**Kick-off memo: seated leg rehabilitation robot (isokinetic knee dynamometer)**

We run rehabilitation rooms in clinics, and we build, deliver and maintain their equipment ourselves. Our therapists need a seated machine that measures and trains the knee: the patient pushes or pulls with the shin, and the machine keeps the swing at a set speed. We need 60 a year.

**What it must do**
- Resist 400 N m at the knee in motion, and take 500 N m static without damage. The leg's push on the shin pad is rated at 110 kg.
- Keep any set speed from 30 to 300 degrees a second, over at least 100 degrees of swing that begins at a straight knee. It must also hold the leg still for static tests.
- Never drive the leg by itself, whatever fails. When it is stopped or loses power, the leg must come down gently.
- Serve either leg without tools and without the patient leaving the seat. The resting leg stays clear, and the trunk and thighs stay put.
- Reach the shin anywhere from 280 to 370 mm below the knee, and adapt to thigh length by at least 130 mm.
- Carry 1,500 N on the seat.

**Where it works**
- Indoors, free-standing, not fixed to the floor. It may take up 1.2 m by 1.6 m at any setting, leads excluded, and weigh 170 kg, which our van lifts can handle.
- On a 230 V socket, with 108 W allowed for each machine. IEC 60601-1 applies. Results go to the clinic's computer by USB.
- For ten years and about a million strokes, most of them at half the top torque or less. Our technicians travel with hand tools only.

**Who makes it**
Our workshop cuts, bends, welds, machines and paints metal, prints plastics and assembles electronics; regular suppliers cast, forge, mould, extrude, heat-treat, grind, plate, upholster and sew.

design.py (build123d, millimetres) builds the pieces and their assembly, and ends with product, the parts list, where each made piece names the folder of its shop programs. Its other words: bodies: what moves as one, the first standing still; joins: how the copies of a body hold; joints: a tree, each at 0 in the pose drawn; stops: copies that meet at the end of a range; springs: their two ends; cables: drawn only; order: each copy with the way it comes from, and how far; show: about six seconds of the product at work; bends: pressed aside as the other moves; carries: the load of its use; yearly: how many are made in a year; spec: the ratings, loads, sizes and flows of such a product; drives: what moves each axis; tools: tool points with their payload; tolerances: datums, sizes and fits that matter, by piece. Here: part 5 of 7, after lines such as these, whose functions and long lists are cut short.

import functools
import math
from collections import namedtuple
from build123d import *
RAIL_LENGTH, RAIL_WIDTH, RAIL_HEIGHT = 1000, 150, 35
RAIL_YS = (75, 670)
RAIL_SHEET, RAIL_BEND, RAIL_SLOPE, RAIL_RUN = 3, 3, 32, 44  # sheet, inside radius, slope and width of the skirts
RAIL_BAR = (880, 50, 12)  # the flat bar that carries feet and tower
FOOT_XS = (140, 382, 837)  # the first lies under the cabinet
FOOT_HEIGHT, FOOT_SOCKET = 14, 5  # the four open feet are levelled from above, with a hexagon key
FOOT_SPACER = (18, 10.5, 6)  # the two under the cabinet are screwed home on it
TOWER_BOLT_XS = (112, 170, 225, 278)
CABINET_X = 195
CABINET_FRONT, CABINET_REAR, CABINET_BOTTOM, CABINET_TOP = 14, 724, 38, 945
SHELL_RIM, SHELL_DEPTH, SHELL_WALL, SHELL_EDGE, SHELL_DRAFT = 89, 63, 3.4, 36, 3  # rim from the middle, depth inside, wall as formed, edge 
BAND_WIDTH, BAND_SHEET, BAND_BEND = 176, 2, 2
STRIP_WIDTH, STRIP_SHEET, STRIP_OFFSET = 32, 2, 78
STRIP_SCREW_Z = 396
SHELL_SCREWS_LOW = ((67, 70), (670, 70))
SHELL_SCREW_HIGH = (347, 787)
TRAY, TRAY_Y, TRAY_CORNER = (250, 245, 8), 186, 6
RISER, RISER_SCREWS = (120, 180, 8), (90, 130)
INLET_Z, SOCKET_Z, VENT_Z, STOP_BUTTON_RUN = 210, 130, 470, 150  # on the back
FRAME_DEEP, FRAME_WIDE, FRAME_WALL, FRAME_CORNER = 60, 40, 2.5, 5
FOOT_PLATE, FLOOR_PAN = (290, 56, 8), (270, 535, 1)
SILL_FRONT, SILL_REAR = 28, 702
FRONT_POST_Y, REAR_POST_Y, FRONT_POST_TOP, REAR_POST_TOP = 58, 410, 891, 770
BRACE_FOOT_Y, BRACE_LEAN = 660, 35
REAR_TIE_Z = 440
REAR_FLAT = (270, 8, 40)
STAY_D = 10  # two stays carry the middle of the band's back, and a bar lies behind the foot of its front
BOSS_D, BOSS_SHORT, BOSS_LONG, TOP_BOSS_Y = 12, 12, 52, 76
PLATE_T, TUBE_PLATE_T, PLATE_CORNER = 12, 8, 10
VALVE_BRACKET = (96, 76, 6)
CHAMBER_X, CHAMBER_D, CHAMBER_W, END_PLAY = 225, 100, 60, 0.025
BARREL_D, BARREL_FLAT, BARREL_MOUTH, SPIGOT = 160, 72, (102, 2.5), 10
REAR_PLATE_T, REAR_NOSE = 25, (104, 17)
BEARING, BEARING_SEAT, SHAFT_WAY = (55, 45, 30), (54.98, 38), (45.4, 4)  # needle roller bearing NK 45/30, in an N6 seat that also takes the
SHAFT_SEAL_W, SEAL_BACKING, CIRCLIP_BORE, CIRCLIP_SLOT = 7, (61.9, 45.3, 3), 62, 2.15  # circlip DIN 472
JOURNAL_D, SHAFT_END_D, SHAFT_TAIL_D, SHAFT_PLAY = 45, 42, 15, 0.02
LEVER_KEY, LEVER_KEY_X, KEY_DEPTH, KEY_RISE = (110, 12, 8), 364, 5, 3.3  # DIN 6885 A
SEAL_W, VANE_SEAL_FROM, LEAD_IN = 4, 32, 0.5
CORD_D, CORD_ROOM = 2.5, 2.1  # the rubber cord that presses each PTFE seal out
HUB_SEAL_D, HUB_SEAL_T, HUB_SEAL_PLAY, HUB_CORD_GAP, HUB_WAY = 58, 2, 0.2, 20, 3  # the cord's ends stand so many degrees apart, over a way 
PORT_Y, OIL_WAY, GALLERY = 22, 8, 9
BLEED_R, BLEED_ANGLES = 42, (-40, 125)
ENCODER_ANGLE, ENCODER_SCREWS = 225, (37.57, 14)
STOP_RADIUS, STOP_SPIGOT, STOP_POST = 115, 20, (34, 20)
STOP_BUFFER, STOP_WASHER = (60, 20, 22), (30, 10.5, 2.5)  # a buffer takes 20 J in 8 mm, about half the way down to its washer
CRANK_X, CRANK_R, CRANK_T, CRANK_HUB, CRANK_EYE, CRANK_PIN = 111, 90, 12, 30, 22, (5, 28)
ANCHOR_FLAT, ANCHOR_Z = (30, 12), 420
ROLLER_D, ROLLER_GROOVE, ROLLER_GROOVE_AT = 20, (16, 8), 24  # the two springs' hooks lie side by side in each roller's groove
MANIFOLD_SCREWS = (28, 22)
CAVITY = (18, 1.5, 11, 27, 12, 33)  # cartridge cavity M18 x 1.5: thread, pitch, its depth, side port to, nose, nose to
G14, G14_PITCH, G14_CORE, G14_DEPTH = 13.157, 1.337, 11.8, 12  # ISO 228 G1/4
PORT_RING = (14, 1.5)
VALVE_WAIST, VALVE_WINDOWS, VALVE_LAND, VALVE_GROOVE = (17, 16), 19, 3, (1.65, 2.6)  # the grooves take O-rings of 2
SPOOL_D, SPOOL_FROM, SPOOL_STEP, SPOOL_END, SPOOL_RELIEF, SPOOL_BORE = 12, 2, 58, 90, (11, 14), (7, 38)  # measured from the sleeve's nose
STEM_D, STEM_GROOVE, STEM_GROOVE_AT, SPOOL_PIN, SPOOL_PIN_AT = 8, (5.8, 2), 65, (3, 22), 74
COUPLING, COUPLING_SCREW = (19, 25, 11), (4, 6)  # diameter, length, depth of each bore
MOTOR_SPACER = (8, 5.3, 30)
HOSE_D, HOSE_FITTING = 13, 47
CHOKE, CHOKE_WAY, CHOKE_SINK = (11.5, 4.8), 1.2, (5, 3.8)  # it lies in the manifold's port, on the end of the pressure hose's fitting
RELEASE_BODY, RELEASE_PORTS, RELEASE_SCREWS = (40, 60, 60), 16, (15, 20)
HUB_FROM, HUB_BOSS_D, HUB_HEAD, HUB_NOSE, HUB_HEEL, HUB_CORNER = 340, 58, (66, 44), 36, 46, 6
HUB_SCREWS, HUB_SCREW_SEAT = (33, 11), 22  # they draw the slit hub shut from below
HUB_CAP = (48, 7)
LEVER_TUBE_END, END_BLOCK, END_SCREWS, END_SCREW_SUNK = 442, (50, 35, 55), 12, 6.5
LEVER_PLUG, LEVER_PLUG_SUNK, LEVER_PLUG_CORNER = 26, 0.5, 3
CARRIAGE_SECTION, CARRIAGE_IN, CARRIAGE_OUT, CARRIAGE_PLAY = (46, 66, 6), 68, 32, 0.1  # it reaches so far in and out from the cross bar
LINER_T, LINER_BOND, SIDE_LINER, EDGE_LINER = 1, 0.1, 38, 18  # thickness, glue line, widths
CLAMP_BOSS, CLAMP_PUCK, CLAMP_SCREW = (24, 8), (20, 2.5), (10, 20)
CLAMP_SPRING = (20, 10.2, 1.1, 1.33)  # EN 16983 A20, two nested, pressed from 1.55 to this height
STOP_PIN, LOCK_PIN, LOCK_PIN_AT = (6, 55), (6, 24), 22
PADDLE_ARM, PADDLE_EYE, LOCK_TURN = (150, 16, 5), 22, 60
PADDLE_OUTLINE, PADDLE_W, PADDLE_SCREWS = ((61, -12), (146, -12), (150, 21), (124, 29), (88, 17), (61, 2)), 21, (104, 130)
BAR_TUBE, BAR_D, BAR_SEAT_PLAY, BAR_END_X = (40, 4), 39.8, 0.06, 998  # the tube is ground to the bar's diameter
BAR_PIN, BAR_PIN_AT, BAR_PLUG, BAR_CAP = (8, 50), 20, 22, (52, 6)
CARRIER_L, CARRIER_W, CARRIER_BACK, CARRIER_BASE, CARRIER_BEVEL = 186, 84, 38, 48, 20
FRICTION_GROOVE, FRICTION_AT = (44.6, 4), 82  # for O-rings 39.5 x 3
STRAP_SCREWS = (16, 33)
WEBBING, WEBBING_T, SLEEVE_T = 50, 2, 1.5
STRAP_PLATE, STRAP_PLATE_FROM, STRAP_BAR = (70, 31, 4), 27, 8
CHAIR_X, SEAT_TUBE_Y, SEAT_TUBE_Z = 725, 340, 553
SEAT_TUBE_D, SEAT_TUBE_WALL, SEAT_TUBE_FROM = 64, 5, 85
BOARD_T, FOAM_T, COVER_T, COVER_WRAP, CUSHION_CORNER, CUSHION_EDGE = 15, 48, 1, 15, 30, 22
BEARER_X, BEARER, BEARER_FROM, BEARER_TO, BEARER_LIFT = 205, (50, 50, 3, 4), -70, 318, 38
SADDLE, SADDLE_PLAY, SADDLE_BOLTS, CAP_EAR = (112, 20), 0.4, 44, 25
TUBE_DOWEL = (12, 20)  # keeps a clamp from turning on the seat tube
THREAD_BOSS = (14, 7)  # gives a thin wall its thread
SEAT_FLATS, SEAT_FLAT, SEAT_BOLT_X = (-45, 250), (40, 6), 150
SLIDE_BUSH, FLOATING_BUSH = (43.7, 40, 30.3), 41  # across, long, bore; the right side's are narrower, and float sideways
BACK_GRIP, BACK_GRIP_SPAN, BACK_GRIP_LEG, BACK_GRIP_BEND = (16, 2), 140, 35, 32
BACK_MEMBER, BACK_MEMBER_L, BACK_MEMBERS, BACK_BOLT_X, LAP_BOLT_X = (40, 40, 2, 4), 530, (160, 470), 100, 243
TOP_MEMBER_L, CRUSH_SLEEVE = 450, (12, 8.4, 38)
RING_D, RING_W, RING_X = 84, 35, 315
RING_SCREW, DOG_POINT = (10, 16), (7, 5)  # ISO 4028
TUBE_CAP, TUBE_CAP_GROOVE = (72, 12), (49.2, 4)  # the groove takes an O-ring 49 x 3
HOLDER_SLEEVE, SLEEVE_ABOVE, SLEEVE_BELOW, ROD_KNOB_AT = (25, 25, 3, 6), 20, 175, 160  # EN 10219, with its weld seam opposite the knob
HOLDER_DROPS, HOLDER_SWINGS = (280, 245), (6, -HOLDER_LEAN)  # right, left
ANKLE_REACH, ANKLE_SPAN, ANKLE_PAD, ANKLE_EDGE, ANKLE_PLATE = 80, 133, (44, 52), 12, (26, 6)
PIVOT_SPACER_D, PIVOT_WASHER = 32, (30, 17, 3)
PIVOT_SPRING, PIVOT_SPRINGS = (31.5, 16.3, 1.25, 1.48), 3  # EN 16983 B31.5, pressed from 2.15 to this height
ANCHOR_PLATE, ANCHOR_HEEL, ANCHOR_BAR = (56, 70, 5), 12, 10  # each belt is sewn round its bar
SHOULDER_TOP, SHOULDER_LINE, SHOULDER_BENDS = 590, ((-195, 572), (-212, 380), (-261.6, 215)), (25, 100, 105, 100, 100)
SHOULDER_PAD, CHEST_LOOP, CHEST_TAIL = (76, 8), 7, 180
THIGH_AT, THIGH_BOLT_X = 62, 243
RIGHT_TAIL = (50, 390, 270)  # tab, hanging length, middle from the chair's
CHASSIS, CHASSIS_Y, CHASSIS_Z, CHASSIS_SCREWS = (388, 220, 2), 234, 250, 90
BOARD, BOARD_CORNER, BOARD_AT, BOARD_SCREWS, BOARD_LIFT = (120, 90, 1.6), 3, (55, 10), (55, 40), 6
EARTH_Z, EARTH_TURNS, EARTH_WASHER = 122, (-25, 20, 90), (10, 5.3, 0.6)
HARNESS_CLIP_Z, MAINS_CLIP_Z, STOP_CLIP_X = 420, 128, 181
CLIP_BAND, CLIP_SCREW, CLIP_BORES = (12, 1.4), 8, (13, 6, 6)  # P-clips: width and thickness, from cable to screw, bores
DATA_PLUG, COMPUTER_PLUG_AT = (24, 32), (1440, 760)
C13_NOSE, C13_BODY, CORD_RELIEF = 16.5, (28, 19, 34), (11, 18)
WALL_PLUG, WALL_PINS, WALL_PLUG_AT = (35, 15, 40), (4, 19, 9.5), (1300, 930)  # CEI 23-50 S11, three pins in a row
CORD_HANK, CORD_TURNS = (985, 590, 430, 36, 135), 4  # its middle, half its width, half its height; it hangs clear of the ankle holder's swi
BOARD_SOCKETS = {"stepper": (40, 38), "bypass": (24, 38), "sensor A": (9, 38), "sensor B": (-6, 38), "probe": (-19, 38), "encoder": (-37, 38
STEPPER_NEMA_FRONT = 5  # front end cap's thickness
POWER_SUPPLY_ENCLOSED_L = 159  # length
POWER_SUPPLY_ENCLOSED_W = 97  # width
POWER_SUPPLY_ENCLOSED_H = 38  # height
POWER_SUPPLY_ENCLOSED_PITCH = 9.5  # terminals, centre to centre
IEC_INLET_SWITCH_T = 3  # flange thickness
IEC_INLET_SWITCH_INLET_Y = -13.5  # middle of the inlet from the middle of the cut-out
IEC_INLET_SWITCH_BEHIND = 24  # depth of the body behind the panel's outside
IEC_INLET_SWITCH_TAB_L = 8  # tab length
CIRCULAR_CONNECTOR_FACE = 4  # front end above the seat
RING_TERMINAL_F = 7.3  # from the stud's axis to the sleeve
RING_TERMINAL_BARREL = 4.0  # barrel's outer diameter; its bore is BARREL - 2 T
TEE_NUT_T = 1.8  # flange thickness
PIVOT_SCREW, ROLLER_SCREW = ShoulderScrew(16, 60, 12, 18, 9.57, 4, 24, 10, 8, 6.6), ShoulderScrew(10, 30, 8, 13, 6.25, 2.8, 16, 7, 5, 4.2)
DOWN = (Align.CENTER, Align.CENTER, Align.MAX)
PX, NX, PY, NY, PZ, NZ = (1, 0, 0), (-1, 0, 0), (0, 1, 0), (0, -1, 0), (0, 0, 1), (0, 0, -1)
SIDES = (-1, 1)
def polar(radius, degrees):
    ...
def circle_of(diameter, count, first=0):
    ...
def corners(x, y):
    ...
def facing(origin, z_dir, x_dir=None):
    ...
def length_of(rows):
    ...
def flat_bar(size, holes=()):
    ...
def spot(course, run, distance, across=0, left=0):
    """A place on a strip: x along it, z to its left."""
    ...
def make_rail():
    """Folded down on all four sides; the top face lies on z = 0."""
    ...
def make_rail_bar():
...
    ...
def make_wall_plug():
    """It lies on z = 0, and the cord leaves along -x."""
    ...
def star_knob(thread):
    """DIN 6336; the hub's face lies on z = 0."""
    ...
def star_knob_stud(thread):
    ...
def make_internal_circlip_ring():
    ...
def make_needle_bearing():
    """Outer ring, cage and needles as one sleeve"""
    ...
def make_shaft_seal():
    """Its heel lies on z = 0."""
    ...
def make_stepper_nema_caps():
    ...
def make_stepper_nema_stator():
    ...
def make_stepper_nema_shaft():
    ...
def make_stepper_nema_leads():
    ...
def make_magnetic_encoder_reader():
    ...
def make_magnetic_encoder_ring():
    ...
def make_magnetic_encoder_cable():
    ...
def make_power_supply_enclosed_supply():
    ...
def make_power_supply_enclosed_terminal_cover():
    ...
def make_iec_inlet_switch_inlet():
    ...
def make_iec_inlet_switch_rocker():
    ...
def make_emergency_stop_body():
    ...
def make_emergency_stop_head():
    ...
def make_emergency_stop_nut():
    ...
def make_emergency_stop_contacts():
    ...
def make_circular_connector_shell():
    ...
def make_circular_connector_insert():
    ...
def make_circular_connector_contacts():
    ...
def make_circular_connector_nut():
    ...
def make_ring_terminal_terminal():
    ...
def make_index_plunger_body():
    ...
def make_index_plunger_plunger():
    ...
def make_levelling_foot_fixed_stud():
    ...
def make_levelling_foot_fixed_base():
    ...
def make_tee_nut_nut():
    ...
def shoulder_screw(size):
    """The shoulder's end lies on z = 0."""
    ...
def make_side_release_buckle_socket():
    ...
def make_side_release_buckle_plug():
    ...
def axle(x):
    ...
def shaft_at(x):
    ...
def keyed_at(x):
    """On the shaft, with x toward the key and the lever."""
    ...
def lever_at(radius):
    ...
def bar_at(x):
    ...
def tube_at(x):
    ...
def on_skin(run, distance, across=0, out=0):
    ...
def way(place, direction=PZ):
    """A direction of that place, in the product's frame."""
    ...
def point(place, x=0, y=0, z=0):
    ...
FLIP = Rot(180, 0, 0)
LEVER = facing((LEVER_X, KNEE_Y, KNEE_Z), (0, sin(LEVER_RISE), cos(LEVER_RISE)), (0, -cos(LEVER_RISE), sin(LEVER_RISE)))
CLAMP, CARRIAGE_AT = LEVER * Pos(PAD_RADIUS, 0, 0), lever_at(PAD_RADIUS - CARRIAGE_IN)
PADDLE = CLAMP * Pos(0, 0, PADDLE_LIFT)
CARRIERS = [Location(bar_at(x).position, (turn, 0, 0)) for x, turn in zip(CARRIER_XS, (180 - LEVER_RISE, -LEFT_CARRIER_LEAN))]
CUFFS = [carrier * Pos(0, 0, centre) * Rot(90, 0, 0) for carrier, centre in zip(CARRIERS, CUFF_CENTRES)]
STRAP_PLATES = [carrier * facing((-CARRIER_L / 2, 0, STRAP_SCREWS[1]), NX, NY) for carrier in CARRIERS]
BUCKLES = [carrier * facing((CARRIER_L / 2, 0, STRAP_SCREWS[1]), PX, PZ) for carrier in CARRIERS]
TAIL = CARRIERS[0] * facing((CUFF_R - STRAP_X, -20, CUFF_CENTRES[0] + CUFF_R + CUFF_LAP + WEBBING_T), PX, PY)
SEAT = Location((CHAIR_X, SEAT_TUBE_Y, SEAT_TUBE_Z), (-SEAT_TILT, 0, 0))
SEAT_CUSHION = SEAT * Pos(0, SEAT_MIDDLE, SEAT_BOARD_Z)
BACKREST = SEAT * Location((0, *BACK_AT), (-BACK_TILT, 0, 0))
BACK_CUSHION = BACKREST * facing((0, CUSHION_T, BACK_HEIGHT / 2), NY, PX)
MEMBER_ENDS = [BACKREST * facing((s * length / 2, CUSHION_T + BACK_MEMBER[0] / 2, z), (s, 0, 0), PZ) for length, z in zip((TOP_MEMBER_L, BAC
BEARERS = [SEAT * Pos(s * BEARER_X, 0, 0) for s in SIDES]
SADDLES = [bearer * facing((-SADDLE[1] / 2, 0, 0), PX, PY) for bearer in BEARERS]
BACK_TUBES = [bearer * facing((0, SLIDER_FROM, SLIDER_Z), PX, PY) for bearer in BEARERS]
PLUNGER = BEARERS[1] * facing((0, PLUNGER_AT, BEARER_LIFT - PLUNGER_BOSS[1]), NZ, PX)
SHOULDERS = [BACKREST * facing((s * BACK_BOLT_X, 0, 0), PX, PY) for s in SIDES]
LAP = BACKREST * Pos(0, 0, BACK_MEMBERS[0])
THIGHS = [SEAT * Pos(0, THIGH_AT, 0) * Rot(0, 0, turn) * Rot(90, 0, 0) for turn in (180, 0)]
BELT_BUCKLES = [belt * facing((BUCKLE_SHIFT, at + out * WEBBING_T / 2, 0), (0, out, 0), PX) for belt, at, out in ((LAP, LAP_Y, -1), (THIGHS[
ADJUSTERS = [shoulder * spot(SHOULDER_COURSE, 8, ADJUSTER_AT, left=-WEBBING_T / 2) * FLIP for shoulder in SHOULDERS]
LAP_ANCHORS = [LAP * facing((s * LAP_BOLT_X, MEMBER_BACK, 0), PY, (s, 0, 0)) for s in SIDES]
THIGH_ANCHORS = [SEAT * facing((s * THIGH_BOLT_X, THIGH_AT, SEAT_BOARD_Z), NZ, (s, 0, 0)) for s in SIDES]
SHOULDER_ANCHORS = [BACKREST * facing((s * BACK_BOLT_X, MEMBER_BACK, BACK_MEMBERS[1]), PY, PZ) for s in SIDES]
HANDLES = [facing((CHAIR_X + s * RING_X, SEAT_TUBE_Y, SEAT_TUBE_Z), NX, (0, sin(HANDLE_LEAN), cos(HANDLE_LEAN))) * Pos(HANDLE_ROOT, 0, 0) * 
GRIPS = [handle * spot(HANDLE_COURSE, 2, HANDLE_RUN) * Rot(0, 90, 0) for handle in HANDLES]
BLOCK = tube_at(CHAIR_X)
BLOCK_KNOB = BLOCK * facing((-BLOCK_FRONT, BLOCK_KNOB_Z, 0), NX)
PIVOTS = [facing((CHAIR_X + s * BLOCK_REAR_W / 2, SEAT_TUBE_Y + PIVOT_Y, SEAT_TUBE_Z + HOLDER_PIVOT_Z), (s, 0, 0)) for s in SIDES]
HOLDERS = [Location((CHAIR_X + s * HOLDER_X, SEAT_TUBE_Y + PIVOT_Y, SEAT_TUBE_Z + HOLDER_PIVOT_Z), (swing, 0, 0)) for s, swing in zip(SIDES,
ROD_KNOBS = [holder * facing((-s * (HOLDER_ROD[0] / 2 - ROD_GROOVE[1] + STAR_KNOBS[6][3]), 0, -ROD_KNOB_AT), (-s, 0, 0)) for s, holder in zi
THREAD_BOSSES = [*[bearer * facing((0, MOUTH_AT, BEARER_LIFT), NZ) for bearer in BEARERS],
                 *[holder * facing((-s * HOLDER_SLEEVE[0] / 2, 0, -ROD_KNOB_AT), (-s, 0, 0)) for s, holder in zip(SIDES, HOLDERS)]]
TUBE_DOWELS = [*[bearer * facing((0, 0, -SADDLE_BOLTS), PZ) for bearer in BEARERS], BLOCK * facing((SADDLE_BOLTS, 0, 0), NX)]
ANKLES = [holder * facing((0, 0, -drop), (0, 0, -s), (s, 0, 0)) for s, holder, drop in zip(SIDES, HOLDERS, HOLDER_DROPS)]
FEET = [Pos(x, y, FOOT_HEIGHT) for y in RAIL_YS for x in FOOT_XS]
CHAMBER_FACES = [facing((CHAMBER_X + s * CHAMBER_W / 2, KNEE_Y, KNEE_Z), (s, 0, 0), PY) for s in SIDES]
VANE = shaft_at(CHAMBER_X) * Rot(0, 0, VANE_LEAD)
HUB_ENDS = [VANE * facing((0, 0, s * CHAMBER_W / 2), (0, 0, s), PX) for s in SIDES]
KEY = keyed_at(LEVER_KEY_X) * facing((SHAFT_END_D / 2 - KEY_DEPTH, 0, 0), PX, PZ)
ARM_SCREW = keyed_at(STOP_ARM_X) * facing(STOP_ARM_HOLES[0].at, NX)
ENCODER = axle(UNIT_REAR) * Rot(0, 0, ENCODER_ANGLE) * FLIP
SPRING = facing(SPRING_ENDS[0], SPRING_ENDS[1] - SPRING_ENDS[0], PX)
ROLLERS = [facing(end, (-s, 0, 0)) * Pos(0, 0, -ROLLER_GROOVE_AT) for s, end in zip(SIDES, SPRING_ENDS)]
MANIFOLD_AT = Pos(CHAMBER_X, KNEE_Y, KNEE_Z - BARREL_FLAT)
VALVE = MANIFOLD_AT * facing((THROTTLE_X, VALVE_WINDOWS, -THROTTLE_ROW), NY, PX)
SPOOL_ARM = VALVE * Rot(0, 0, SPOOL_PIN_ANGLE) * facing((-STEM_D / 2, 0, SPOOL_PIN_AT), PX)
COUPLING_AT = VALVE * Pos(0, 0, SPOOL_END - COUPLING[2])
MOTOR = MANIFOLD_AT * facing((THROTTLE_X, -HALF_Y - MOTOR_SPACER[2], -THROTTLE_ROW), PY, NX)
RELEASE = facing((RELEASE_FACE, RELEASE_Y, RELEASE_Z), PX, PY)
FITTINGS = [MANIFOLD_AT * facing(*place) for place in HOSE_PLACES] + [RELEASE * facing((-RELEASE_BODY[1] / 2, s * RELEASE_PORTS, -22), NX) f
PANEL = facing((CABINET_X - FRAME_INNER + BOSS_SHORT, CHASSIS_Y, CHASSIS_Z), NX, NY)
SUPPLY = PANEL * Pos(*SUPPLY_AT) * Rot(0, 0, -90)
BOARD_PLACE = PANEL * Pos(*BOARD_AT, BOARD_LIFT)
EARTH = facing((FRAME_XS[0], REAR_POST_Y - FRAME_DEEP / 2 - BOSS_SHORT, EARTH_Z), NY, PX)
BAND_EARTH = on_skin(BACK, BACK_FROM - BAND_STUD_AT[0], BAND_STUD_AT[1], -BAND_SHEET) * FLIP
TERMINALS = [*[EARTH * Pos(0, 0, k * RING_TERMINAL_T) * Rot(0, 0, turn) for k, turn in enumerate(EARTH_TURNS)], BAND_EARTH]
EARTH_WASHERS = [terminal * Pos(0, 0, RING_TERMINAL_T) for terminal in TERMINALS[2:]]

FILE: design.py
CLIPS = [facing((FRAME_XS[0], FRONT_POST_Y + FRAME_DEEP / 2 + BOSS_SHORT, HARNESS_CLIP_Z), PY, NX), facing((PANEL.position.X, REAR_POST_Y, MAINS_CLIP_Z), PX, PZ),
         facing((STOP_CLIP_X, REAR_POST_Y + FRAME_DEEP / 2 + BOSS_SHORT, REAR_TIE_Z), PY, PX)]
STOP_BUTTON = on_skin(SLOPE, STOP_BUTTON_RUN)
INLET = on_skin(BACK, BACK_FROM - INLET_Z) * Rot(0, 0, 90)
DATA_SOCKET = on_skin(BACK, BACK_FROM - SOCKET_Z)
DATA_PLUG_AT = facing(point(DATA_SOCKET, z=CIRCULAR_CONNECTOR_FACE - 8), PY, PX)
COMPUTER_PLUG, WALL_PLUG_PLACE = (Pos(*at) * Rot(0, 0, 40) for at in (COMPUTER_PLUG_AT, WALL_PLUG_AT))
MAINS_CONNECTOR = INLET * Pos(0, IEC_INLET_SWITCH_INLET_Y, IEC_INLET_SWITCH_T - C13_NOSE)
SHELLS = {s: facing((CABINET_X + s * SHELL_RIM, 0, 0), (s, 0, 0), (0, s, 0)) for s in SIDES}
RAIL_MIDDLES = [Pos(RAIL_LENGTH / 2, y, RAIL_HEIGHT) for y in RAIL_YS]
SHORT_BOSSES = [*[on_skin(*BOSS_SPOTS[k], s * STRIP_OFFSET, -BAND_SHEET - BOSS_SHORT) for k in (0, 2) for s in SIDES],
                *[facing((CABINET_X + s * FRAME_OUTER, y, z), (s, 0, 0)) for s, places in ((1, SHELL_SCREWS_LOW), (-1, SHELL_SCREWS[-1])) for y, z in places],
                *[seat * Pos(0, 0, -BOSS_SHORT) for seat in (*[PANEL * facing((x, y, 0), NZ) for x, y in CHASSIS_PLACES], EARTH, *CLIPS)]]
LONG_BOSSES = [*[on_skin(*BOSS_SPOTS[1], s * STRIP_OFFSET, -BAND_SHEET - BOSS_LONG) for s in SIDES], facing((PLATE_FACE, *SHELL_SCREW_HIGH), PX)]
STRIP_SCREWS = [on_skin(*place, s * STRIP_OFFSET, STRIP_SHEET) for place in BOSS_SPOTS + CLINCH_SPOTS for s in SIDES]
CLINCH_NUTS = [on_skin(*place, s * STRIP_OFFSET, -BAND_SHEET) * FLIP for place in CLINCH_SPOTS for s in SIDES]

if __name__ == "__main__":
    rail, rail_bar, foot_cap, foot_stud, foot_base = make_rail(), make_rail_bar(), make_foot_cap(), make_levelling_foot_fixed_stud(), make_levelling_foot_fixed_base()
    foot_plate, sill, front_post, rear_post, brace, cross_tube = make_foot_plate(), make_sill(), make_front_post(), make_rear_post(), make_brace(), make_cross_tube()
    short_boss, long_boss, trim_strip, grommet, insert, clinch_nut = make_short_boss(), make_long_boss(), make_trim_strip(), make_grommet(), make_insert(), make_clinch_nut()
    bearing, shaft_seal, backing, circlip, divider_seal = make_needle_bearing(), make_shaft_seal(), make_seal_backing(), make_internal_circlip_ring(), make_divider_seal()
    roller, puck, side_liner, edge_liner = make_spring_roller(), make_clamp_puck(), flat_bar((LINER_T, SIDE_LINER, CARRIAGE_L)), flat_bar((EDGE_LINER, LINER_T, EDGE_LINER))
    hub_seal, hub_cord = make_hub_seal(), make_hub_cord()
    stop_post, bleed_plug, check_valve, sensor, fitting = make_stop_post(), make_bleed_plug(), make_check_valve(), make_pressure_sensor(), make_hose_fitting()
    carrier, shin_pad, cuff_pad, cuff_sleeve, strap_plate, cam_buckle = make_pad_carrier(), make_shin_pad(), make_cuff_pad(), make_cuff_sleeve(), make_strap_plate(), make_cam_buckle()
    bearer, saddle, saddle_cap, seat_flat, tee_nut = make_seat_bearer(), make_saddle(), make_saddle_cap(), make_seat_flat(), make_tee_nut_nut()
    back_tube, bearer_plug, member_plug, round_plug = make_back_tube(), square_plug(BEARER), square_plug(BACK_MEMBER), make_round_plug()
    ring, handle, grip, spacer, slide_bush, floating_bush = make_handle_ring(), make_handle(), make_grip(), make_pivot_spacer(), make_slide_bush(), make_floating_bush()
    holder_sleeve, holder_rod, ankle_plate, ankle_pad, rod_knob, rod_stud = make_holder_sleeve(), make_holder_rod(), make_ankle_plate(), make_ankle_pad(), star_knob(6), star_knob_stud(6)
    shoulder_strap, shoulder_pad, shoulder_sleeve, adjuster = make_shoulder_strap(), make_shoulder_pad(), make_shoulder_sleeve(), make_strap_adjuster()
    terminal, thread_boss, anchor_plate, divider_cord, band_stay = make_ring_terminal_terminal(), make_thread_boss(), make_anchor_plate(), make_divider_cord(), make_band_stay()
    buckle_socket, buckle_plug, ring_screw = make_side_release_buckle_socket(), make_side_release_buckle_plug(), make_ring_set_screw()
    chest_strap, thigh_pad, thigh_sleeve, nut_screw, sleeve_plug = make_chest_strap(), make_thigh_pad(), make_thigh_sleeve(), wood_screw(3.5, 12), square_plug(HOLDER_SLEEVE)
    assembly = Compound(children=[
        *[p * rail for p in RAIL_MIDDLES],  # Rail
        *[p * Pos(0, 0, -RAIL_SHEET - RAIL_BAR[2]) * rail_bar for p in RAIL_MIDDLES],  # Rail bar
        *[p * foot_stud for p in FEET],  # Foot stud
        *[p * foot_base for p in FEET],  # Foot base
        *[Pos(FOOT_XS[0], y, FOOT_HEIGHT) * washer(*FOOT_SPACER) for y in RAIL_YS],  # Foot spacer
        *[Pos(x, y, RAIL_HEIGHT) * foot_cap for y in RAIL_YS for x in FOOT_XS[1:]],  # Foot cap
        *[Pos(CABINET_X, y, RAIL_HEIGHT) * foot_plate for y in RAIL_YS],  # Foot plate
        *[Pos(x, y, RAIL_HEIGHT + FOOT_PLATE[2]) * cap_screw(10, 25) for y in RAIL_YS for x in TOWER_BOLT_XS],  # Tower bolt
        Pos(CABINET_X, sum(RAIL_YS) / 2, RAIL_HEIGHT + FOOT_PLATE[2] - FLOOR_PAN[2]) * make_floor_pan(),  # Floor pan-1
        *[facing((x, SILL_FRONT, SILL_Z), PY, NX) * sill for x in FRAME_XS],  # Sill
        *[Pos(x, FRONT_POST_Y, SILL_TOP) * front_post for x in FRAME_XS],  # Front post
        *[Pos(x, REAR_POST_Y, SILL_TOP) * rear_post for x in FRAME_XS],  # Rear post
        *[Location((x, BRACE_FOOT_Y, SILL_TOP), (BRACE_LEAN, 0, 0)) * brace for x in FRAME_XS],  # Brace
        facing((CABINET_X - FRAME_INNER, SILL_FRONT + FRAME_WIDE / 2, STRIP_SCREW_Z), PX, PY) * cross_tube,  # Cross tube-1
        facing((CABINET_X - FRAME_INNER, FRONT_POST_Y, FRONT_POST_TOP - FRAME_WIDE / 2), PX, PZ) * cross_tube,  # Cross tube-2
        facing((CABINET_X - FRAME_INNER, REAR_POST_Y, REAR_TIE_Z), PX, PZ) * cross_tube,  # Cross tube-3
        Pos(CABINET_X, SILL_REAR + REAR_FLAT[1] / 2, SILL_Z - REAR_FLAT[2] / 2) * make_rear_flat(),  # Rear flat-1
        axle(PLATE_FACE - PLATE_T) * make_mounting_plate(),  # Mounting plate-1
        tube_at(CABINET_X - FRAME_INNER) * make_tube_plate(),  # Tube plate-1
        tube_at(SEAT_TUBE_FROM) * make_seat_tube(),  # Seat tube-1
        RELEASE * make_valve_bracket(),  # Valve bracket-1
        facing((SPRING_X - ROLLER_GROOVE_AT - ANCHOR_FLAT[1], ANCHOR_FLAT_Y, ANCHOR_Z), PX, PY) * make_spring_anchor(),  # Spring anchor-1
        *[p * short_boss for p in SHORT_BOSSES],  # Short boss
        *[p * long_boss for p in LONG_BOSSES],  # Long boss
        *[on_skin(*BOSS_SPOTS[3], s * STRIP_OFFSET, -BAND_SHEET - STAY_L) * band_stay for s in SIDES],  # Band stay
        facing((CABINET_X - FRAME_INNER, SILL_FRONT + STAY_D / 2, SILL_TOP - STAY_D), PX) * make_band_rest(),  # Band rest-1
        SHELLS[1] * make_inner_shell(),  # Inner shell-1
        SHELLS[-1] * make_outer_shell(),  # Outer shell-1
        *[SHELLS[s] * Pos(s * y, z, SHELL_DEPTH + SHELL_WALL) * button_screw(5, 12) for s in (1, -1) for y, z in SHELL_SCREWS[s]],  # Shell screw
        *[SHELLS[1] * Pos(y, z, SHELL_DEPTH) * grommet for y, z in SHELL_WINDOWS],  # Grommet
        Pos(CABINET_X, 0, 0) * Location(Plane.YZ) * make_centre_band(),  # Centre band-1
        *[Pos(CABINET_X + s * STRIP_OFFSET, 0, 0) * Location(Plane.YZ) * trim_strip for s in SIDES],  # Trim strip
        *[p * button_screw(5, 12) for p in STRIP_SCREWS],  # Strip screw
        *[p * clinch_nut for p in CLINCH_NUTS],  # Clinch nut
        Pos(CABINET_X, TRAY_Y, CABINET_TOP) * make_tray_riser(),  # Tray riser-1
        Pos(CABINET_X, TRAY_Y, CABINET_TOP + RISER[2]) * make_top_tray(),  # Top tray-1
        *[on_skin(*place) * FLIP * insert for place in RISER_SPOTS],  # Riser insert
        *[on_skin(*place, -BAND_SHEET) * FLIP * button_screw(5, 8) for place in RISER_SPOTS],  # Riser screw
        axle(BARREL_FROM + BARREL_L - SPIGOT) * make_front_plate(),  # Front plate-1
        axle(BARREL_FROM) * make_barrel(),  # Barrel-1
        axle(UNIT_REAR) * make_rear_plate(),  # Rear plate-1
        *[axle(CHAMBER_X + s * (CHAMBER_W + SPIGOT) / 2) * o_ring(95, 3) for s in SIDES],  # Barrel O-ring
        *[p * Pos(0, 0, SHAFT_WAY[1]) * bearing for p in CHAMBER_FACES],  # Needle bearing
        *[p * Pos(0, 0, BACKING_AT) * FLIP * shaft_seal for p in CHAMBER_FACES],  # Shaft seal
        *[p * Pos(0, 0, BACKING_AT) * backing for p in CHAMBER_FACES],  # Seal backing
        *[p * Pos(0, 0, BACKING_AT + SEAL_BACKING[2]) * circlip for p in CHAMBER_FACES],  # Circlip
        axle(CHAMBER_X - DIVIDER_H / 2) * make_divider(),  # Divider-1
        *[axle(CHAMBER_X) * Pos(0, y) * divider_cord for y in DIVIDER_CORD_YS],  # Divider cord
        *[axle(CHAMBER_X - CHAMBER_W / 2) * Pos(0, y) * divider_seal for y in DIVIDER_SEAL_YS],  # Divider seal
        *[axle(BARREL_FROM) * Pos(x, y) * pin(8, BARREL_L) for x, y in DOWEL_PLACES],  # Divider dowel
        *[axle(UNIT_REAR + REAR_NOSE[1]) * Pos(x, y) * FLIP * cap_screw(10, 120) for x, y in TIE_PLACES],  # Tie bolt
        *[axle(PLATE_FACE) * Pos(x, y) * cap_screw(10, 25) for x, y in FLANGE_PLACES],  # Flange bolt
        *[axle(UNIT_REAR) * Pos(*polar(BLEED_R, angle)) * FLIP * bleed_plug for angle in BLEED_ANGLES],  # Bleed plug
        keyed_at(SHAFT_FROM) * make_vane_shaft(),  # Vane shaft-1
        KEY * parallel_key(LEVER_KEY),  # Lever key-1
        VANE * Pos(0, 0, -ROTOR_W / 2) * make_vane_rotor(),  # Vane rotor-1
        VANE * facing((VANE_SEAL_FROM, SEAL_W / 2, 0), NY, PX) * make_vane_seal(),  # Vane seal-1
        VANE * facing((VANE_SEAL_FROM, 0, 0), NY, PX) * make_vane_cord(),  # Vane cord-1
        *[p * Pos(0, 0, -HUB_SEAL_T) * hub_seal for p in HUB_ENDS],  # Hub seal
        *[p * Pos(0, 0, -END_PLAY - HUB_SEAL_T - CORD_ROOM / 2) * hub_cord for p in HUB_ENDS],  # Hub cord
        ENCODER * make_magnetic_encoder_reader(),  # Encoder reader-1
        ENCODER * make_magnetic_encoder_cable(),  # Encoder lead-1
        ENCODER * make_magnetic_encoder_ring(),  # Encoder ring-1
        *[ENCODER * Rot(0, 0, turn) * facing((SHAFT_TAIL_D / 2 + 6, 0, 14), PX) * set_screw(4, 6) for turn in (0, 90)],  # Encoder set screw
        *[ENCODER * Pos(ENCODER_SCREWS[0], s * ENCODER_SCREWS[1], 6.8) * cap_screw(3, 12) for s in SIDES],  # Encoder screw
        shaft_at(CRANK_X) * make_spring_crank(),  # Spring crank-1
        shaft_at(CRANK_X + CRANK_T / 2) * facing((0, -CRANK_PIN[1] / 2, 0), PY) * pin(*CRANK_PIN),  # Crank pin-1
        *[p * roller for p in ROLLERS],  # Spring roller
        *[p * shoulder_screw(ROLLER_SCREW) for p in ROLLERS],  # Roller screw
        SPRING * Pos(0, 0, ROLLER_D / 2) * make_balance_spring(),  # Balance spring-1
        SPRING * Pos(0, 0, ROLLER_D / 2) * make_inner_spring(),  # Inner spring-1
        keyed_at(STOP_ARM_X) * make_stop_arm(),  # Stop arm-1
        ARM_SCREW * cap_screw(10, 35),  # Stop arm screw-1
        *[axle(PLATE_FACE - PLATE_T) * Pos(x, y) * stop_post for x, y in STOP_PLACES],  # Stop post
        *[axle(PLATE_FACE + STOP_POST[1]) * Pos(x, y) * washer(*STOP_BUFFER) for x, y in STOP_PLACES],  # Stop buffer
        *[axle(PLATE_FACE + length_of(POST.outside[1:])) * Pos(x, y) * washer(*STOP_WASHER) for x, y in STOP_PLACES],  # Stop washer
        *[axle(PLATE_FACE + length_of(POST.outside[1:]) + STOP_WASHER[2]) * Pos(x, y) * button_screw(10, 16) for x, y in STOP_PLACES],  # Stop screw
        MANIFOLD_AT * make_manifold(),  # Manifold-1
        *[MANIFOLD_AT * Pos(0, s * PORT_Y, -PORT_RING[1] / 2) * o_ring(10, 2) for s in SIDES],  # Port O-ring
        *[MANIFOLD_AT * facing((x, y, -MANIFOLD_H), NZ) * cap_screw(8, 140) for x, y in corners(*MANIFOLD_SCREWS)],  # Manifold screw
        *[MANIFOLD_AT * facing(*place) * make_gallery_plug() for place in GALLERY_PLACES],  # Gallery plug

        *[MANIFOLD_AT * facing(*place) * check_valve for place in CHECK_PLACES[:2]],  # Suction check valve
        *[MANIFOLD_AT * facing(*place) * check_valve for place in CHECK_PLACES[2:]],  # Delivery check valve
        MANIFOLD_AT * facing(*RELIEF_PLACE) * make_relief_valve(),  # Relief valve-1
        MANIFOLD_AT * facing(*BYPASS_PLACE) * make_bypass_valve(),  # Bypass valve-1
        MANIFOLD_AT * facing(*MAGNET_PLACE) * make_magnetic_plug(),  # Magnetic plug-1
        MANIFOLD_AT * facing(*FILL_PLACE) * make_fill_coupling(),  # Fill coupling-1
        *[MANIFOLD_AT * facing(*place) * sensor for place in SENSOR_PLACES],  # Pressure sensor
        MANIFOLD_AT * facing(*COMPENSATOR_PLACE) * make_compensator(),  # Compensator-1
        MANIFOLD_AT * facing(*PROBE_PLACE) * make_temperature_probe(),  # Temperature probe-1
        VALVE * make_throttle_sleeve(),  # Throttle sleeve-1
        VALVE * Pos(0, 0, VALVE_RINGS[0][1] + VALVE_GROOVE[1] / 2) * o_ring(16, 2),  # Nose O-ring-1
        VALVE * Pos(0, 0, VALVE_RINGS[1][1] + VALVE_GROOVE[1] / 2) * o_ring(18, 2),  # Sleeve O-ring-1
        *[VALVE * Pos(x, y, VALVE_L) * cap_screw(4, 12) for x, y in VALVE_SCREW_PLACES],  # Sleeve screw
        VALVE * Pos(0, 0, SPOOL_FROM) * make_throttle_spool(),  # Throttle spool-1
        VALVE * Pos(0, 0, STEM_GROOVE_AT) * o_ring(5.5, 1.5),  # Stem O-ring-1
        SPOOL_ARM * pin(*SPOOL_PIN),  # Spool pin-1
        COUPLING_AT * make_coupling(),  # Coupling-1
        *[COUPLING_AT * facing((0, y + COUPLING_SCREW[1], z), PY) * set_screw(*COUPLING_SCREW) for y, z in COUPLING_SEATS],  # Coupling screw
        *[MANIFOLD_AT * facing(at, NY) * washer(*MOTOR_SPACER) for at in MOTOR_POST_PLACES],  # Motor spacer
        *[MOTOR * Pos(x, y, -STEPPER_NEMA_FRONT) * FLIP * cap_screw(5, 45) for x, y in MOTOR_HOLES],  # Motor screw
        MOTOR * make_stepper_nema_caps(),  # Stepper caps-1
        MOTOR * make_stepper_nema_stator(),  # Stepper stator-1
        MOTOR * make_stepper_nema_shaft(),  # Stepper shaft-1
        MOTOR * make_stepper_nema_leads(),  # Stepper leads-1
        FITTINGS[1] * Pos(0, 0, 1 - G14_DEPTH - CHOKE[1]) * make_choke(),  # Choke-1
        *[p * fitting for p in FITTINGS],  # Hose fitting
        Pos(point(FITTINGS[0], z=HOSE_FITTING - 20)) * hose(-1),  # Return hose-1
        Pos(point(FITTINGS[1], z=HOSE_FITTING - 20)) * hose(1),  # Pressure hose-1
        RELEASE * make_release_body(),  # Release valve body-1
        RELEASE * make_release_stem(),  # Release valve stem-1
        *[RELEASE * Pos(RELEASE_SCREWS[0], s * RELEASE_SCREWS[1], VALVE_BRACKET[2]) * button_screw(5, 12) for s in SIDES],  # Release valve screw
        RELEASE * Pos(0, 0, RELEASE_STEM) * make_release_handle(),  # Release handle-1
        RELEASE * Pos(0, 0, RELEASE_STEM + 17) * button_screw(5, 12),  # Release handle screw-1
        keyed_at(HUB_FROM) * make_lever_hub(),  # Lever hub-1
        *[keyed_at(HUB_FROM) * facing((x, HUB_SCREW_SEAT, z), PY) * cap_screw(10, 50) for x, z in HUB_SCREW_PLACES],  # Hub clamp screw
        keyed_at(SHAFT_TO) * make_hub_cap(),  # Hub cap-1
        keyed_at(SHAFT_TO + HUB_CAP[1]) * sunk_screw(10, 25),  # Hub screw-1
        lever_at(LEVER_TUBE_FROM) * make_lever_tube(),  # Lever tube-1
        LEVER * Pos(INNER_STOP, 0, LEVER_FACES[1] / 2) * pin(*STOP_PIN, DOWN),  # Carriage stop pin-1
        lever_at(PLUG_PIN - LEVER_PLUG / 2) * make_lever_plug(),  # Lever plug-1
        lever_at(PLUG_PIN) * facing((-14, 0, 0), PX) * pin(6, 28),  # Lever plug pin-1
        lever_at(LEVER_TUBE_END) * make_end_block(),  # End block-1
        *[lever_at(LEVER_TUBE_END + END_BLOCK[0] - END_SCREW_SUNK) * Pos(0, s * END_SCREWS) * cap_screw(6, 55) for s in SIDES],  # End block screw
        CARRIAGE_AT * make_carriage(),  # Carriage-1
        *[CARRIAGE_AT * Pos(s * (LINED_BORE[0] + LINER_T) / 2, 0) * side_liner for s in SIDES],  # Side liner
        *[CARRIAGE_AT * Pos(0, s * (LINED_BORE[1] + LINER_T) / 2, z) * edge_liner for z in (0, CARRIAGE_L - EDGE_LINER) for s in SIDES],  # Edge liner
        CLAMP * Pos(0, 0, CARRIAGE_SECTION[1] / 2) * make_clamp_boss(),  # Clamp boss-1
        *[CLAMP * Pos(0, 0, z) * puck for z in (LEVER_FACES[1] / 2, UPPER_PUCK)],  # Clamp puck
        *[CLAMP * Pos(0, 0, CLAMP_SPRINGS_FROM + k * CLAMP_SPRING[2]) * disc_spring(*CLAMP_SPRING) for k in range(2)],  # Clamp spring
        CLAMP * Pos(0, 0, UPPER_PUCK + CLAMP_PUCK[1] + CLAMP_SCREW[1]) * set_screw(*CLAMP_SCREW),  # Clamp screw-1
        PADDLE * Pos(0, 0, PADDLE_ARM[2]) * nut(CLAMP_SCREW[0]),  # Clamp nut-1
        CLAMP * Pos(LOCK_PIN_AT, LOCK_PIN_Y, CARRIAGE_BORE[1] / 2 + 0.5) * pin(*LOCK_PIN),  # Lock pin-1
        PADDLE * make_paddle_arm(),  # Paddle arm-1
        PADDLE * Pos(0, 0, PADDLE_ARM[2]) * make_paddle(),  # Paddle-1
        *[PADDLE * Pos(x, 0, 0) * FLIP * tapping_screw(3.5, 13) for x in PADDLE_SCREWS],  # Paddle screw
        bar_at(BAR_FROM) * make_cross_bar(),  # Cross bar-1
        bar_at(SOCKET_FROM + BAR_PIN_AT) * facing((0, -BAR_PIN[1] / 2, 0), PY) * pin(*BAR_PIN),  # Bar pin-1
        bar_at(BAR_END_X - BAR_PLUG - 2) * make_bar_plug(),  # Bar plug-1
        bar_at(BAR_END_X) * make_bar_cap(),  # Bar cap-1
        bar_at(BAR_END_X + BAR_CAP[1]) * sunk_screw(8, 25),  # Bar cap screw-1
        *[p * carrier for p in CARRIERS],  # Pad carrier
        *[p * facing((s * FRICTION_AT, 0, 0), PX) * o_ring(39.5, 3) for p in CARRIERS for s in SIDES],  # Friction O-ring
        *[p * Pos(0, 0, CARRIER_BASE) * shin_pad for p in CARRIERS],  # Shin pad
        CARRIERS[0] * Rot(90, 0, 0) * make_right_cuff_strap(),  # Right cuff strap-1
        CARRIERS[1] * Rot(90, 0, 0) * make_left_cuff_strap(),  # Left cuff strap-1
        *[p * cuff_pad for p in CUFFS],  # Cuff pad
        *[p * cuff_sleeve for p in CUFFS],  # Cuff sleeve
        *[p * strap_plate for p in STRAP_PLATES],  # Strap plate
        *[p * Pos(s * STRAP_SCREWS[0], 0, STRAP_PLATE[2]) * tapping_screw(4.8, 25) for p in STRAP_PLATES for s in SIDES],  # Strap screw
        *[p * cam_buckle for p in BUCKLES],  # Cam buckle
        *[p * Pos(0, s * STRAP_SCREWS[0], 2) * tapping_screw(4.8, 25) for p in BUCKLES for s in SIDES],  # Buckle screw
        TAIL * make_cuff_tail(),  # Cuff tail-1
        *[p * facing((0, BEARER_FROM, SLIDER_Z), PY, NX) * bearer for p in BEARERS],  # Seat bearer
        *[p * facing((0, BEARER_FROM, SLIDER_Z), NY, PX) * bearer_plug for p in BEARERS],  # Bearer plug
        *[p * saddle for p in SADDLES],  # Saddle
        *[p * saddle_cap for p in SADDLES],  # Saddle cap
        *[p * facing((0, s * SADDLE_BOLTS, -1 - CAP_EAR), NZ) * cap_screw(10, 50) for p in BEARERS for s in SIDES],  # Saddle bolt
        *[p * pin(*TUBE_DOWEL) for p in TUBE_DOWELS],  # Tube dowel
        *[p * thread_boss for p in THREAD_BOSSES],  # Thread boss
        *[SEAT * Pos(0, y, SEAT_BOARD_Z - SEAT_FLAT[1]) * seat_flat for y in SEAT_FLATS],  # Seat flat
        PLUNGER * FLIP * make_plunger_boss(),  # Plunger boss-1
        PLUNGER * make_index_plunger_body(),  # Index plunger body-1
        PLUNGER * make_index_plunger_plunger(),  # Index plunger pin-1
        SEAT_CUSHION * make_seat_board(),  # Seat board-1
        SEAT_CUSHION * Pos(0, 0, BOARD_T) * make_seat_foam(),  # Seat foam-1
        SEAT_CUSHION * make_seat_cover(),  # Seat cover-1
        *[SEAT_CUSHION * Pos(x, y, BOARD_T) * Rot(0, 0, 180 * (x > 0)) * tee_nut for x, y in SEAT_NUTS],  # Seat tee nut
        *[SEAT_CUSHION * Pos(x, y, BOARD_T + TEE_NUT_T + 0.2) * nut_screw for x, y in nut_screws(SEAT_NUTS)],  # Seat nut screw
        *[SEAT_CUSHION * facing((x, y, -SEAT_FLAT[1]), NZ) * cap_screw(8, 20) for x, y in SEAT_NUTS[:4]],  # Seat bolt
        *[BEARERS[0] * facing((0, y - SLIDE_BUSH[1] / 2, SLIDER_Z), PY, NX) * floating_bush for y in (GLIDE_AT, MOUTH_AT)],  # Floating bush
        *[BEARERS[1] * facing((0, y - SLIDE_BUSH[1] / 2, SLIDER_Z), PY, NX) * slide_bush for y in (GLIDE_AT, MOUTH_AT)],  # Slide bush
        *[p * Pos(0, GLIDE_AT, SEAT_BOARD_Z - 40.5) * pin(8, 40) for p in BEARERS],  # Slide stop pin
        *[p * Pos(0, 0, THREAD_BOSS[1]) * cap_screw(6, 16) for p in THREAD_BOSSES[:2]],  # Bush screw
        *[p * back_tube for p in BACK_TUBES],  # Back tube
        *[p * spot(BACK_TUBE_COURSE, 2, BACK_TUBE_COURSE.runs[2][0]) * Rot(0, 90, 0) * round_plug for p in BACK_TUBES],  # Back tube plug
        BACKREST * facing((-BACK_MEMBER_L / 2, CUSHION_T + BACK_MEMBER[0] / 2, BACK_MEMBERS[0]), PX, NZ) * make_back_member(),  # Back member-1
        BACKREST * facing((-TOP_MEMBER_L / 2, CUSHION_T + BACK_MEMBER[0] / 2, BACK_MEMBERS[1]), PX, NZ) * make_top_member(),  # Top member-1
        *[p * member_plug for p in MEMBER_ENDS],  # Member plug
        LAP * facing((BACK_GRIP_SPAN / 2, MEMBER_BACK, 0), PZ, PY) * make_back_grip(),  # Back grip-1
        *[BACKREST * facing((s * BACK_BOLT_X, MEMBER_BACK, z), NY) * washer(*CRUSH_SLEEVE) for z in BACK_MEMBERS for s in SIDES],  # Crush sleeve
        BACK_CUSHION * make_back_board(),  # Back board-1
        BACK_CUSHION * Pos(0, 0, BOARD_T) * make_back_foam(),  # Back foam-1
        BACK_CUSHION * make_back_cover(),  # Back cover-1
        *[BACK_CUSHION * Pos(x, y, BOARD_T) * Rot(0, 0, 180 * (x > 0)) * tee_nut for x, y in BACK_NUTS],  # Back tee nut
        *[BACK_CUSHION * Pos(x, y, BOARD_T + TEE_NUT_T + 0.2) * nut_screw for x, y in nut_screws(BACK_NUTS)],  # Back nut screw
        *[BACKREST * facing((s * BACK_BOLT_X, MEMBER_BACK, BACK_MEMBERS[0]), PY) * cap_screw(8, 55) for s in SIDES],  # Back bolt
        *[tube_at(CHAIR_X + s * RING_X - RING_W / 2) * ring for s in SIDES],  # Handle ring
        *[facing((CHAIR_X + s * RING_X, SEAT_TUBE_Y, SEAT_TUBE_Z - SEAT_TUBE_D / 2 + DOG_POINT[1] - RING_SCREW[1]), NZ) * ring_screw for s in SIDES],  # Ring set screw
        *[p * handle for p in HANDLES],  # Handle
        *[p * grip for p in GRIPS],  # Grip
        tube_at(SEAT_TUBE_TO - length_of(END_CAP.outside[:-1])) * make_tube_cap(),  # Tube cap-1
        tube_at(SEAT_TUBE_TO - END_CAP.outside[2][1] - TUBE_CAP_GROOVE[1] / 2) * o_ring(49, 3),  # Cap O-ring-1
        BLOCK * make_front_clamp(),  # Front clamp-1
        BLOCK * make_rear_clamp(),  # Rear clamp-1
        *[BLOCK * facing((-BLOCK_SCREW_SEAT, y, z), NX) * cap_screw(8, 40) for y, z in BLOCK_SCREW_PLACES],  # Block screw
        BLOCK_KNOB * star_knob(8),  # Block knob-1
        BLOCK_KNOB * star_knob_stud(8),  # Block knob stud-1
        *[p * spacer for p in PIVOTS],  # Pivot spacer
        *[p * Pos(0, 0, SPACER_L + HOLDER_SLEEVE[0]) * washer(*PIVOT_WASHER) for p in PIVOTS],  # Pivot washer
        *[p * Location((0, 0, SPRINGS_FROM + (k + k % 2) * PIVOT_SPRING[3]), (180 * (k % 2), 0, 0)) * disc_spring(*PIVOT_SPRING) for p in PIVOTS for k in range(PIVOT_SPRINGS)],  # Pivot spring
        *[p * Pos(0, 0, -PIVOT_SUNK) * shoulder_screw(PIVOT_SCREW) for p in PIVOTS],  # Pivot screw
        *[p * Location((0, 0, -SLEEVE_BELOW), (0, 0, turn)) * holder_sleeve for p, turn in zip(HOLDERS, (180, 0))],  # Holder sleeve
        *[p * Pos(0, 0, SLEEVE_ABOVE) * sleeve_plug for p in HOLDERS],  # Sleeve plug
        *[p * rod_knob for p in ROD_KNOBS],  # Rod knob
        *[p * rod_stud for p in ROD_KNOBS],  # Rod knob stud
        *[p * Location((0, 0, ANKLE_PLATE[1] / 2 - drop), (0, 0, turn)) * holder_rod for p, drop, turn in zip(HOLDERS, HOLDER_DROPS, (180, 0))],  # Holder rod
        *[p * ankle_plate for p in ANKLES],  # Ankle plate
        *[p * ankle_pad for p in ANKLES],  # Ankle pad
        *[p * shoulder_strap for p in SHOULDERS],  # Shoulder strap
        *[p * shoulder_pad for p in SHOULDERS],  # Shoulder pad
        *[p * shoulder_sleeve for p in SHOULDERS],  # Shoulder sleeve
        *[p * adjuster for p in ADJUSTERS],  # Strap adjuster
        *[p * chest_strap for p in SHOULDERS],  # Chest strap
        LAP * Rot(0, 180, 0) * make_lap_belt(),  # Lap belt-1
        LAP * make_running_lap_belt(),  # Running lap belt-1
        LAP * facing((0, SHOULDER_LINE[-1][0] + CHEST_LOOP + WEBBING_T / 2, 0), PY, PX) * make_lap_pad(),  # Lap pad-1
        *[p * buckle_socket for p in BELT_BUCKLES],  # Buckle socket
        *[p * buckle_plug for p in BELT_BUCKLES],  # Buckle plug
        *[p * anchor_plate for p in LAP_ANCHORS + SHOULDER_ANCHORS + THIGH_ANCHORS],  # Anchor plate
        *[p * Pos(0, 0, ANCHOR_PLATE[2]) * button_screw(8, 20) for p in LAP_ANCHORS + THIGH_ANCHORS],  # Belt bolt
        *[p * Pos(0, 0, -BACK_MEMBER[2]) * FLIP * make_lock_nut() for p in LAP_ANCHORS],  # Lap nut
        *[p * Pos(0, 0, ANCHOR_PLATE[2]) * cap_screw(8, 60) for p in SHOULDER_ANCHORS],  # Shoulder bolt
        THIGHS[0] * make_thigh_belt(),  # Thigh belt-1
        THIGHS[1] * make_running_thigh_belt(),  # Running thigh belt-1
        *[p * thigh_pad for p in THIGHS],  # Thigh pad
        *[p * thigh_sleeve for p in THIGHS],  # Thigh sleeve
        Pos(CHAIR_X, point(THIGHS[1], y=110)[1], point(THIGHS[1])[2]) * Rot(90, 0, 0) * make_left_belt_tail(),  # Left belt tail-1
        SEAT * facing((-RIGHT_TAIL[2], THIGH_AT, SEAT_BOARD_Z - ANCHOR_PLATE[2] - BELT_LOOP / 2 - WEBBING_T), PX, PY) * make_right_belt_tail(),  # Right belt tail-1
        PANEL * Pos(0, 0, -CHASSIS[2]) * make_chassis(),  # Chassis-1
        *[PANEL * facing((x, y, -CHASSIS[2]), NZ) * button_screw(5, 12) for x, y in CHASSIS_PLACES],  # Chassis screw
        SUPPLY * make_power_supply_enclosed_supply(),  # Power supply-1
        SUPPLY * make_power_supply_enclosed_terminal_cover(),  # Terminal cover-1
        *[PANEL * facing((x, y, -CHASSIS[2]), NZ) * button_screw(3, 4) for x, y in SUPPLY_PLACES],  # Supply screw
        *[PANEL * Pos(x, y, -CHASSIS[2]) * washer(4.2, 3, BOARD_LIFT + CHASSIS[2]) for x, y in BOARD_PLACES],  # Standoff
        BOARD_PLACE * make_control_board(),  # Control board-1
        *[PANEL * Pos(x, y, BOARD_LIFT + BOARD[2]) * button_screw(3, 6) for x, y in BOARD_PLACES],  # Board screw
        *[p * terminal for p in TERMINALS],  # Earth terminal
        *[p * washer(*EARTH_WASHER) for p in EARTH_WASHERS],  # Earth washer
        EARTH_WASHERS[0] * Pos(0, 0, EARTH_WASHER[2]) * button_screw(5, 12),  # Earth screw-1
        BAND_EARTH * Pos(0, 0, -BAND_SHEET) * make_earth_stud(),  # Earth stud-1
        EARTH_WASHERS[1] * Pos(0, 0, EARTH_WASHER[2]) * nut(5),  # Earth nut-1
        CLIPS[0] * cable_clip(CLIP_BORES[0]),  # Harness clip-1
        *[p * cable_clip(CLIP_BORES[1]) for p in CLIPS[1:]],  # Cable clip
        *[p * Pos(0, 0, 2 * CLIP_BAND[1]) * button_screw(5, 12) for p in CLIPS],  # Clip screw
        INLET * make_iec_inlet_switch_inlet(),  # Mains inlet-1
        INLET * make_iec_inlet_switch_rocker(),  # Mains rocker-1
        *[INLET * Pos(s * 20, 0, IEC_INLET_SWITCH_T + 0.2) * sunk_screw(3, 10) for s in SIDES],  # Inlet screw
        *[INLET * Pos(s * 20, 0, -BAND_SHEET) * FLIP * nut(3) for s in SIDES],  # Inlet nut
        STOP_BUTTON * make_emergency_stop_body(),  # Stop button body-1
        STOP_BUTTON * make_emergency_stop_head(),  # Stop button head-1
        STOP_BUTTON * make_emergency_stop_nut(),  # Stop button nut-1
        STOP_BUTTON * make_emergency_stop_contacts(),  # Stop button contacts-1
        DATA_SOCKET * make_circular_connector_shell(),  # Data socket shell-1
        DATA_SOCKET * make_circular_connector_insert(),  # Data socket insert-1
        DATA_SOCKET * make_circular_connector_contacts(),  # Data socket contacts-1
        DATA_SOCKET * make_circular_connector_nut(),  # Data socket nut-1
        DATA_PLUG_AT * make_data_plug(),  # Data plug-1
        COMPUTER_PLUG * make_computer_plug(),  # Computer plug-1

        MAINS_CONNECTOR * make_mains_connector(),  # Mains connector-1
        WALL_PLUG_PLACE * make_wall_plug(),  # Wall plug-1
    ])


# ======== The product


def the(name, *numbers):
    return [f"{name}-{k}" for k in numbers or (1,)]


def every(name, count):
    return the(name, *range(1, count + 1))


def one_each(*names):
    return [f"{name}-1" for name in names]


def made(material, finish, *names, **more):
    return {name: {"folder": name.lower().replace(" ", "_"), "material": material, "finish": finish, **more} for name in names}


def standard(size, *names):
    return {name: {"bought": size} for name in names}


def unit(name, material, finish, grams, *threads):
    return {"bought": name, "material": material, "finish": finish, "grams": grams, **({"threads": list(threads)} if threads else {})}


def thread(male, d, pitch, start, end):
    start, end = ([0, 0, at] if isinstance(at, (int, float)) else list(at) for at in (start, end))
    return {"male": male, "d": d, "pitch": pitch, "from": start, "to": end}


def joined(how, firsts, seconds):
    """Pairs the copies; a single one on either side is paired with all of the other."""
    count = max(len(firsts), len(seconds))
    return [[firsts[k * len(firsts) // count], seconds[k * len(seconds) // count], how] for k in range(count)]


def put(copies, direction=None, travel=0, **more):
    return {"put": copies, **({"from": list(direction), "travel": travel} if direction else {}), **more}


def group(name, steps, direction=None, travel=0, **more):
    return [{"group": name, "steps": steps}, put(["@" + name], direction, travel, **more)]


def put_along(name, places, travel, first=1, direction=PZ):
    return [put(the(name, first + k), way(place, direction), travel) for k, place in enumerate(places)]


def lead(d, finish, *stations):
    return {"d": d, "finish": finish, "through": [["frame", list(at), list(heading)] for at, heading in stations]}


def hank_turn(k):
    x, y, z, wide, high = CORD_HANK
    return [((x + a * wide + 6 * k, y + 9 * k + 2 * n, z + b * high), (b, 0, -a)) for n, (a, b) in enumerate(((-1, 0), (0, 1), (1, 0), (0, -1)))]


def board_plug(name, across=0):
    x, y = BOARD_SOCKETS[name]
    return point(BOARD_PLACE, x + across, y, BOARD[2] + 7)


def supply_terminal(number):
    return point(SUPPLY, POWER_SUPPLY_ENCLOSED_L / 2 - 2, (number + 0.5) * POWER_SUPPLY_ENCLOSED_PITCH + 3 - POWER_SUPPLY_ENCLOSED_W / 2, POWER_SUPPLY_ENCLOSED_H - 11.5)


def inlet_tab(x, y):
    return point(INLET, x, y, -IEC_INLET_SWITCH_BEHIND - IEC_INLET_SWITCH_TAB_L)


def in_clip(k, heading, u=0, v=0):
    """The two stations of a lead that runs through a clip, so far off its middle."""
    x, z = clip_centre(CLIP_BORES[k])
    middle = Vector(point(CLIPS[k], x + u, 0, z + v))
    return [(tuple(middle + Vector(heading) * s * CLIP_BAND[0]), heading) for s in SIDES]


def barrel(k):
    return point(TERMINALS[k], RING_TERMINAL_F + 4, 0, RING_TERMINAL_BARREL / 2)


def from_board(name, lane, d, finish, *stations):
    """A lead that leaves its plug, rises behind the outer shell and goes through the harness clip."""
    x, y, z = board_plug(name)
    return lead(d, finish, ((x, y, z), NX), ((x - 20, y, z + 20), PZ), *in_clip(0, PZ, *circle_of(8.4, 6)[lane]), *stations)


def to_supply(finish, start, number):
    """A mains core from the inlet, through its clip, under the chassis and up to its terminal."""
    x, y, z = supply_terminal(number)
    return lead(2.5, finish, (start, NY), *in_clip(1, NY, 1.2, 2.4 * number - 1.2), ((x + 5, y + 3, MAINS_CLIP_Z + 5), (-1, -0.6, 1.6)), ((x, y, z - 35), PZ), ((x, y, z), PZ))


def supply_rail(finish, number, across):
    (x, y, z), (u, v, w) = supply_terminal(number), board_plug("supply", across)
    return lead(2, finish, ((x, y, z), NZ), ((x - 8, y - 35, z - 35 - across), NY), ((u - 16, v + 25, w - 37 - across), NY), ((u - 16, v, w - 14), PZ), ((u, v, w), PX))


STEEL, STRONG_STEEL, C45, CASE_STEEL = "mild steel S235", "structural steel S355", "steel C45", "case-hardening steel 16MnCr5"
ALUMINIUM, SHEET_ALUMINIUM = "aluminium 6061-T6", "aluminium 5052-H32"
RAIL_GREY, FRAME_GREY, DARK, WHITE, BLUE, BLACK = "#b9c0d2 paint", "#c4c4c0 paint", "#23252d paint", "#f2f2ee paint", "#3550b8 plastic", "#141416 plastic"
CARTRIDGE_THREAD, PORT_THREAD = thread(True, *CAVITY[:2], 1 - CAVITY[2], 0), thread(True, G14, G14_PITCH, 1 - G14_DEPTH, 0)
STEPPER = "NEMA stepper motor 23, 56 x 56, D shaft 6.35, 1.2 N m, 0.9 deg a step, wound for 1.5 A"
ENCODER_UNIT = "magnetic encoder ring and reader 41, bore 15, absolute 18 bit"
SUPPLY_UNIT = "enclosed medical power supply 24 V 108 W, 4.5 A, IEC 60601-1, 2 x MOPP, earth leakage under 0.3 mA, 159 x 97 x 38"
INLET_UNIT = "IEC appliance inlet C14, 10 A, screwed, with a two-pole switch and a drawer with two fuses T2A, one in each lead"
STOP_UNIT = "emergency stop button 22 mm, 40 mm head, twist release, 2 NC"
SOCKET_UNIT = "circular connector M12 A, 4 pins, panel, front mount, 250 V, 4 A"
PLUNGER_UNIT = "index plunger M16x1.5, pin 8, travel 8, no rest position"
FOOT_UNIT = "levelling foot, fixed base M10 x 30, base 30, hexagon socket in the stud, 150 kg"
RELEASE_UNIT = "two-way ball valve G1/4, 250 bar, panel mount, long stem, with detents"
ROD_KNOB_UNIT, BLOCK_KNOB_UNIT = "star knob 32, M6x16 stud, DIN 6336", "star knob 32, M8x60 stud, DIN 6336"
BUCKLE_UNIT = "side-release buckle 50 mm with a ladder lock in its plug, acetal, black"

PIECES = {
    **made(STEEL, RAIL_GREY, "Rail", "Rail bar"),
    **made(STEEL, FRAME_GREY, "Foot plate", "Sill", "Front post", "Rear post", "Brace", "Cross tube", "Rear flat", "Tube plate", "Valve bracket", "Spring anchor", "Short boss", "Long boss", "Band stay", "Band rest"),
    **made("steel DC01", FRAME_GREY, "Floor pan"),
    **made(STRONG_STEEL, FRAME_GREY, "Mounting plate", "Seat tube", "Stop post"),
    **made("stainless steel 303", "chrome", "Foot cap", "Bar cap"),
    **made("ABS V0", "#f2f2ee plastic", "Inner shell", "Outer shell"),
    **made(SHEET_ALUMINIUM, WHITE, "Centre band"),
    **made(SHEET_ALUMINIUM, "#b5b5b5 paint", "Trim strip"),
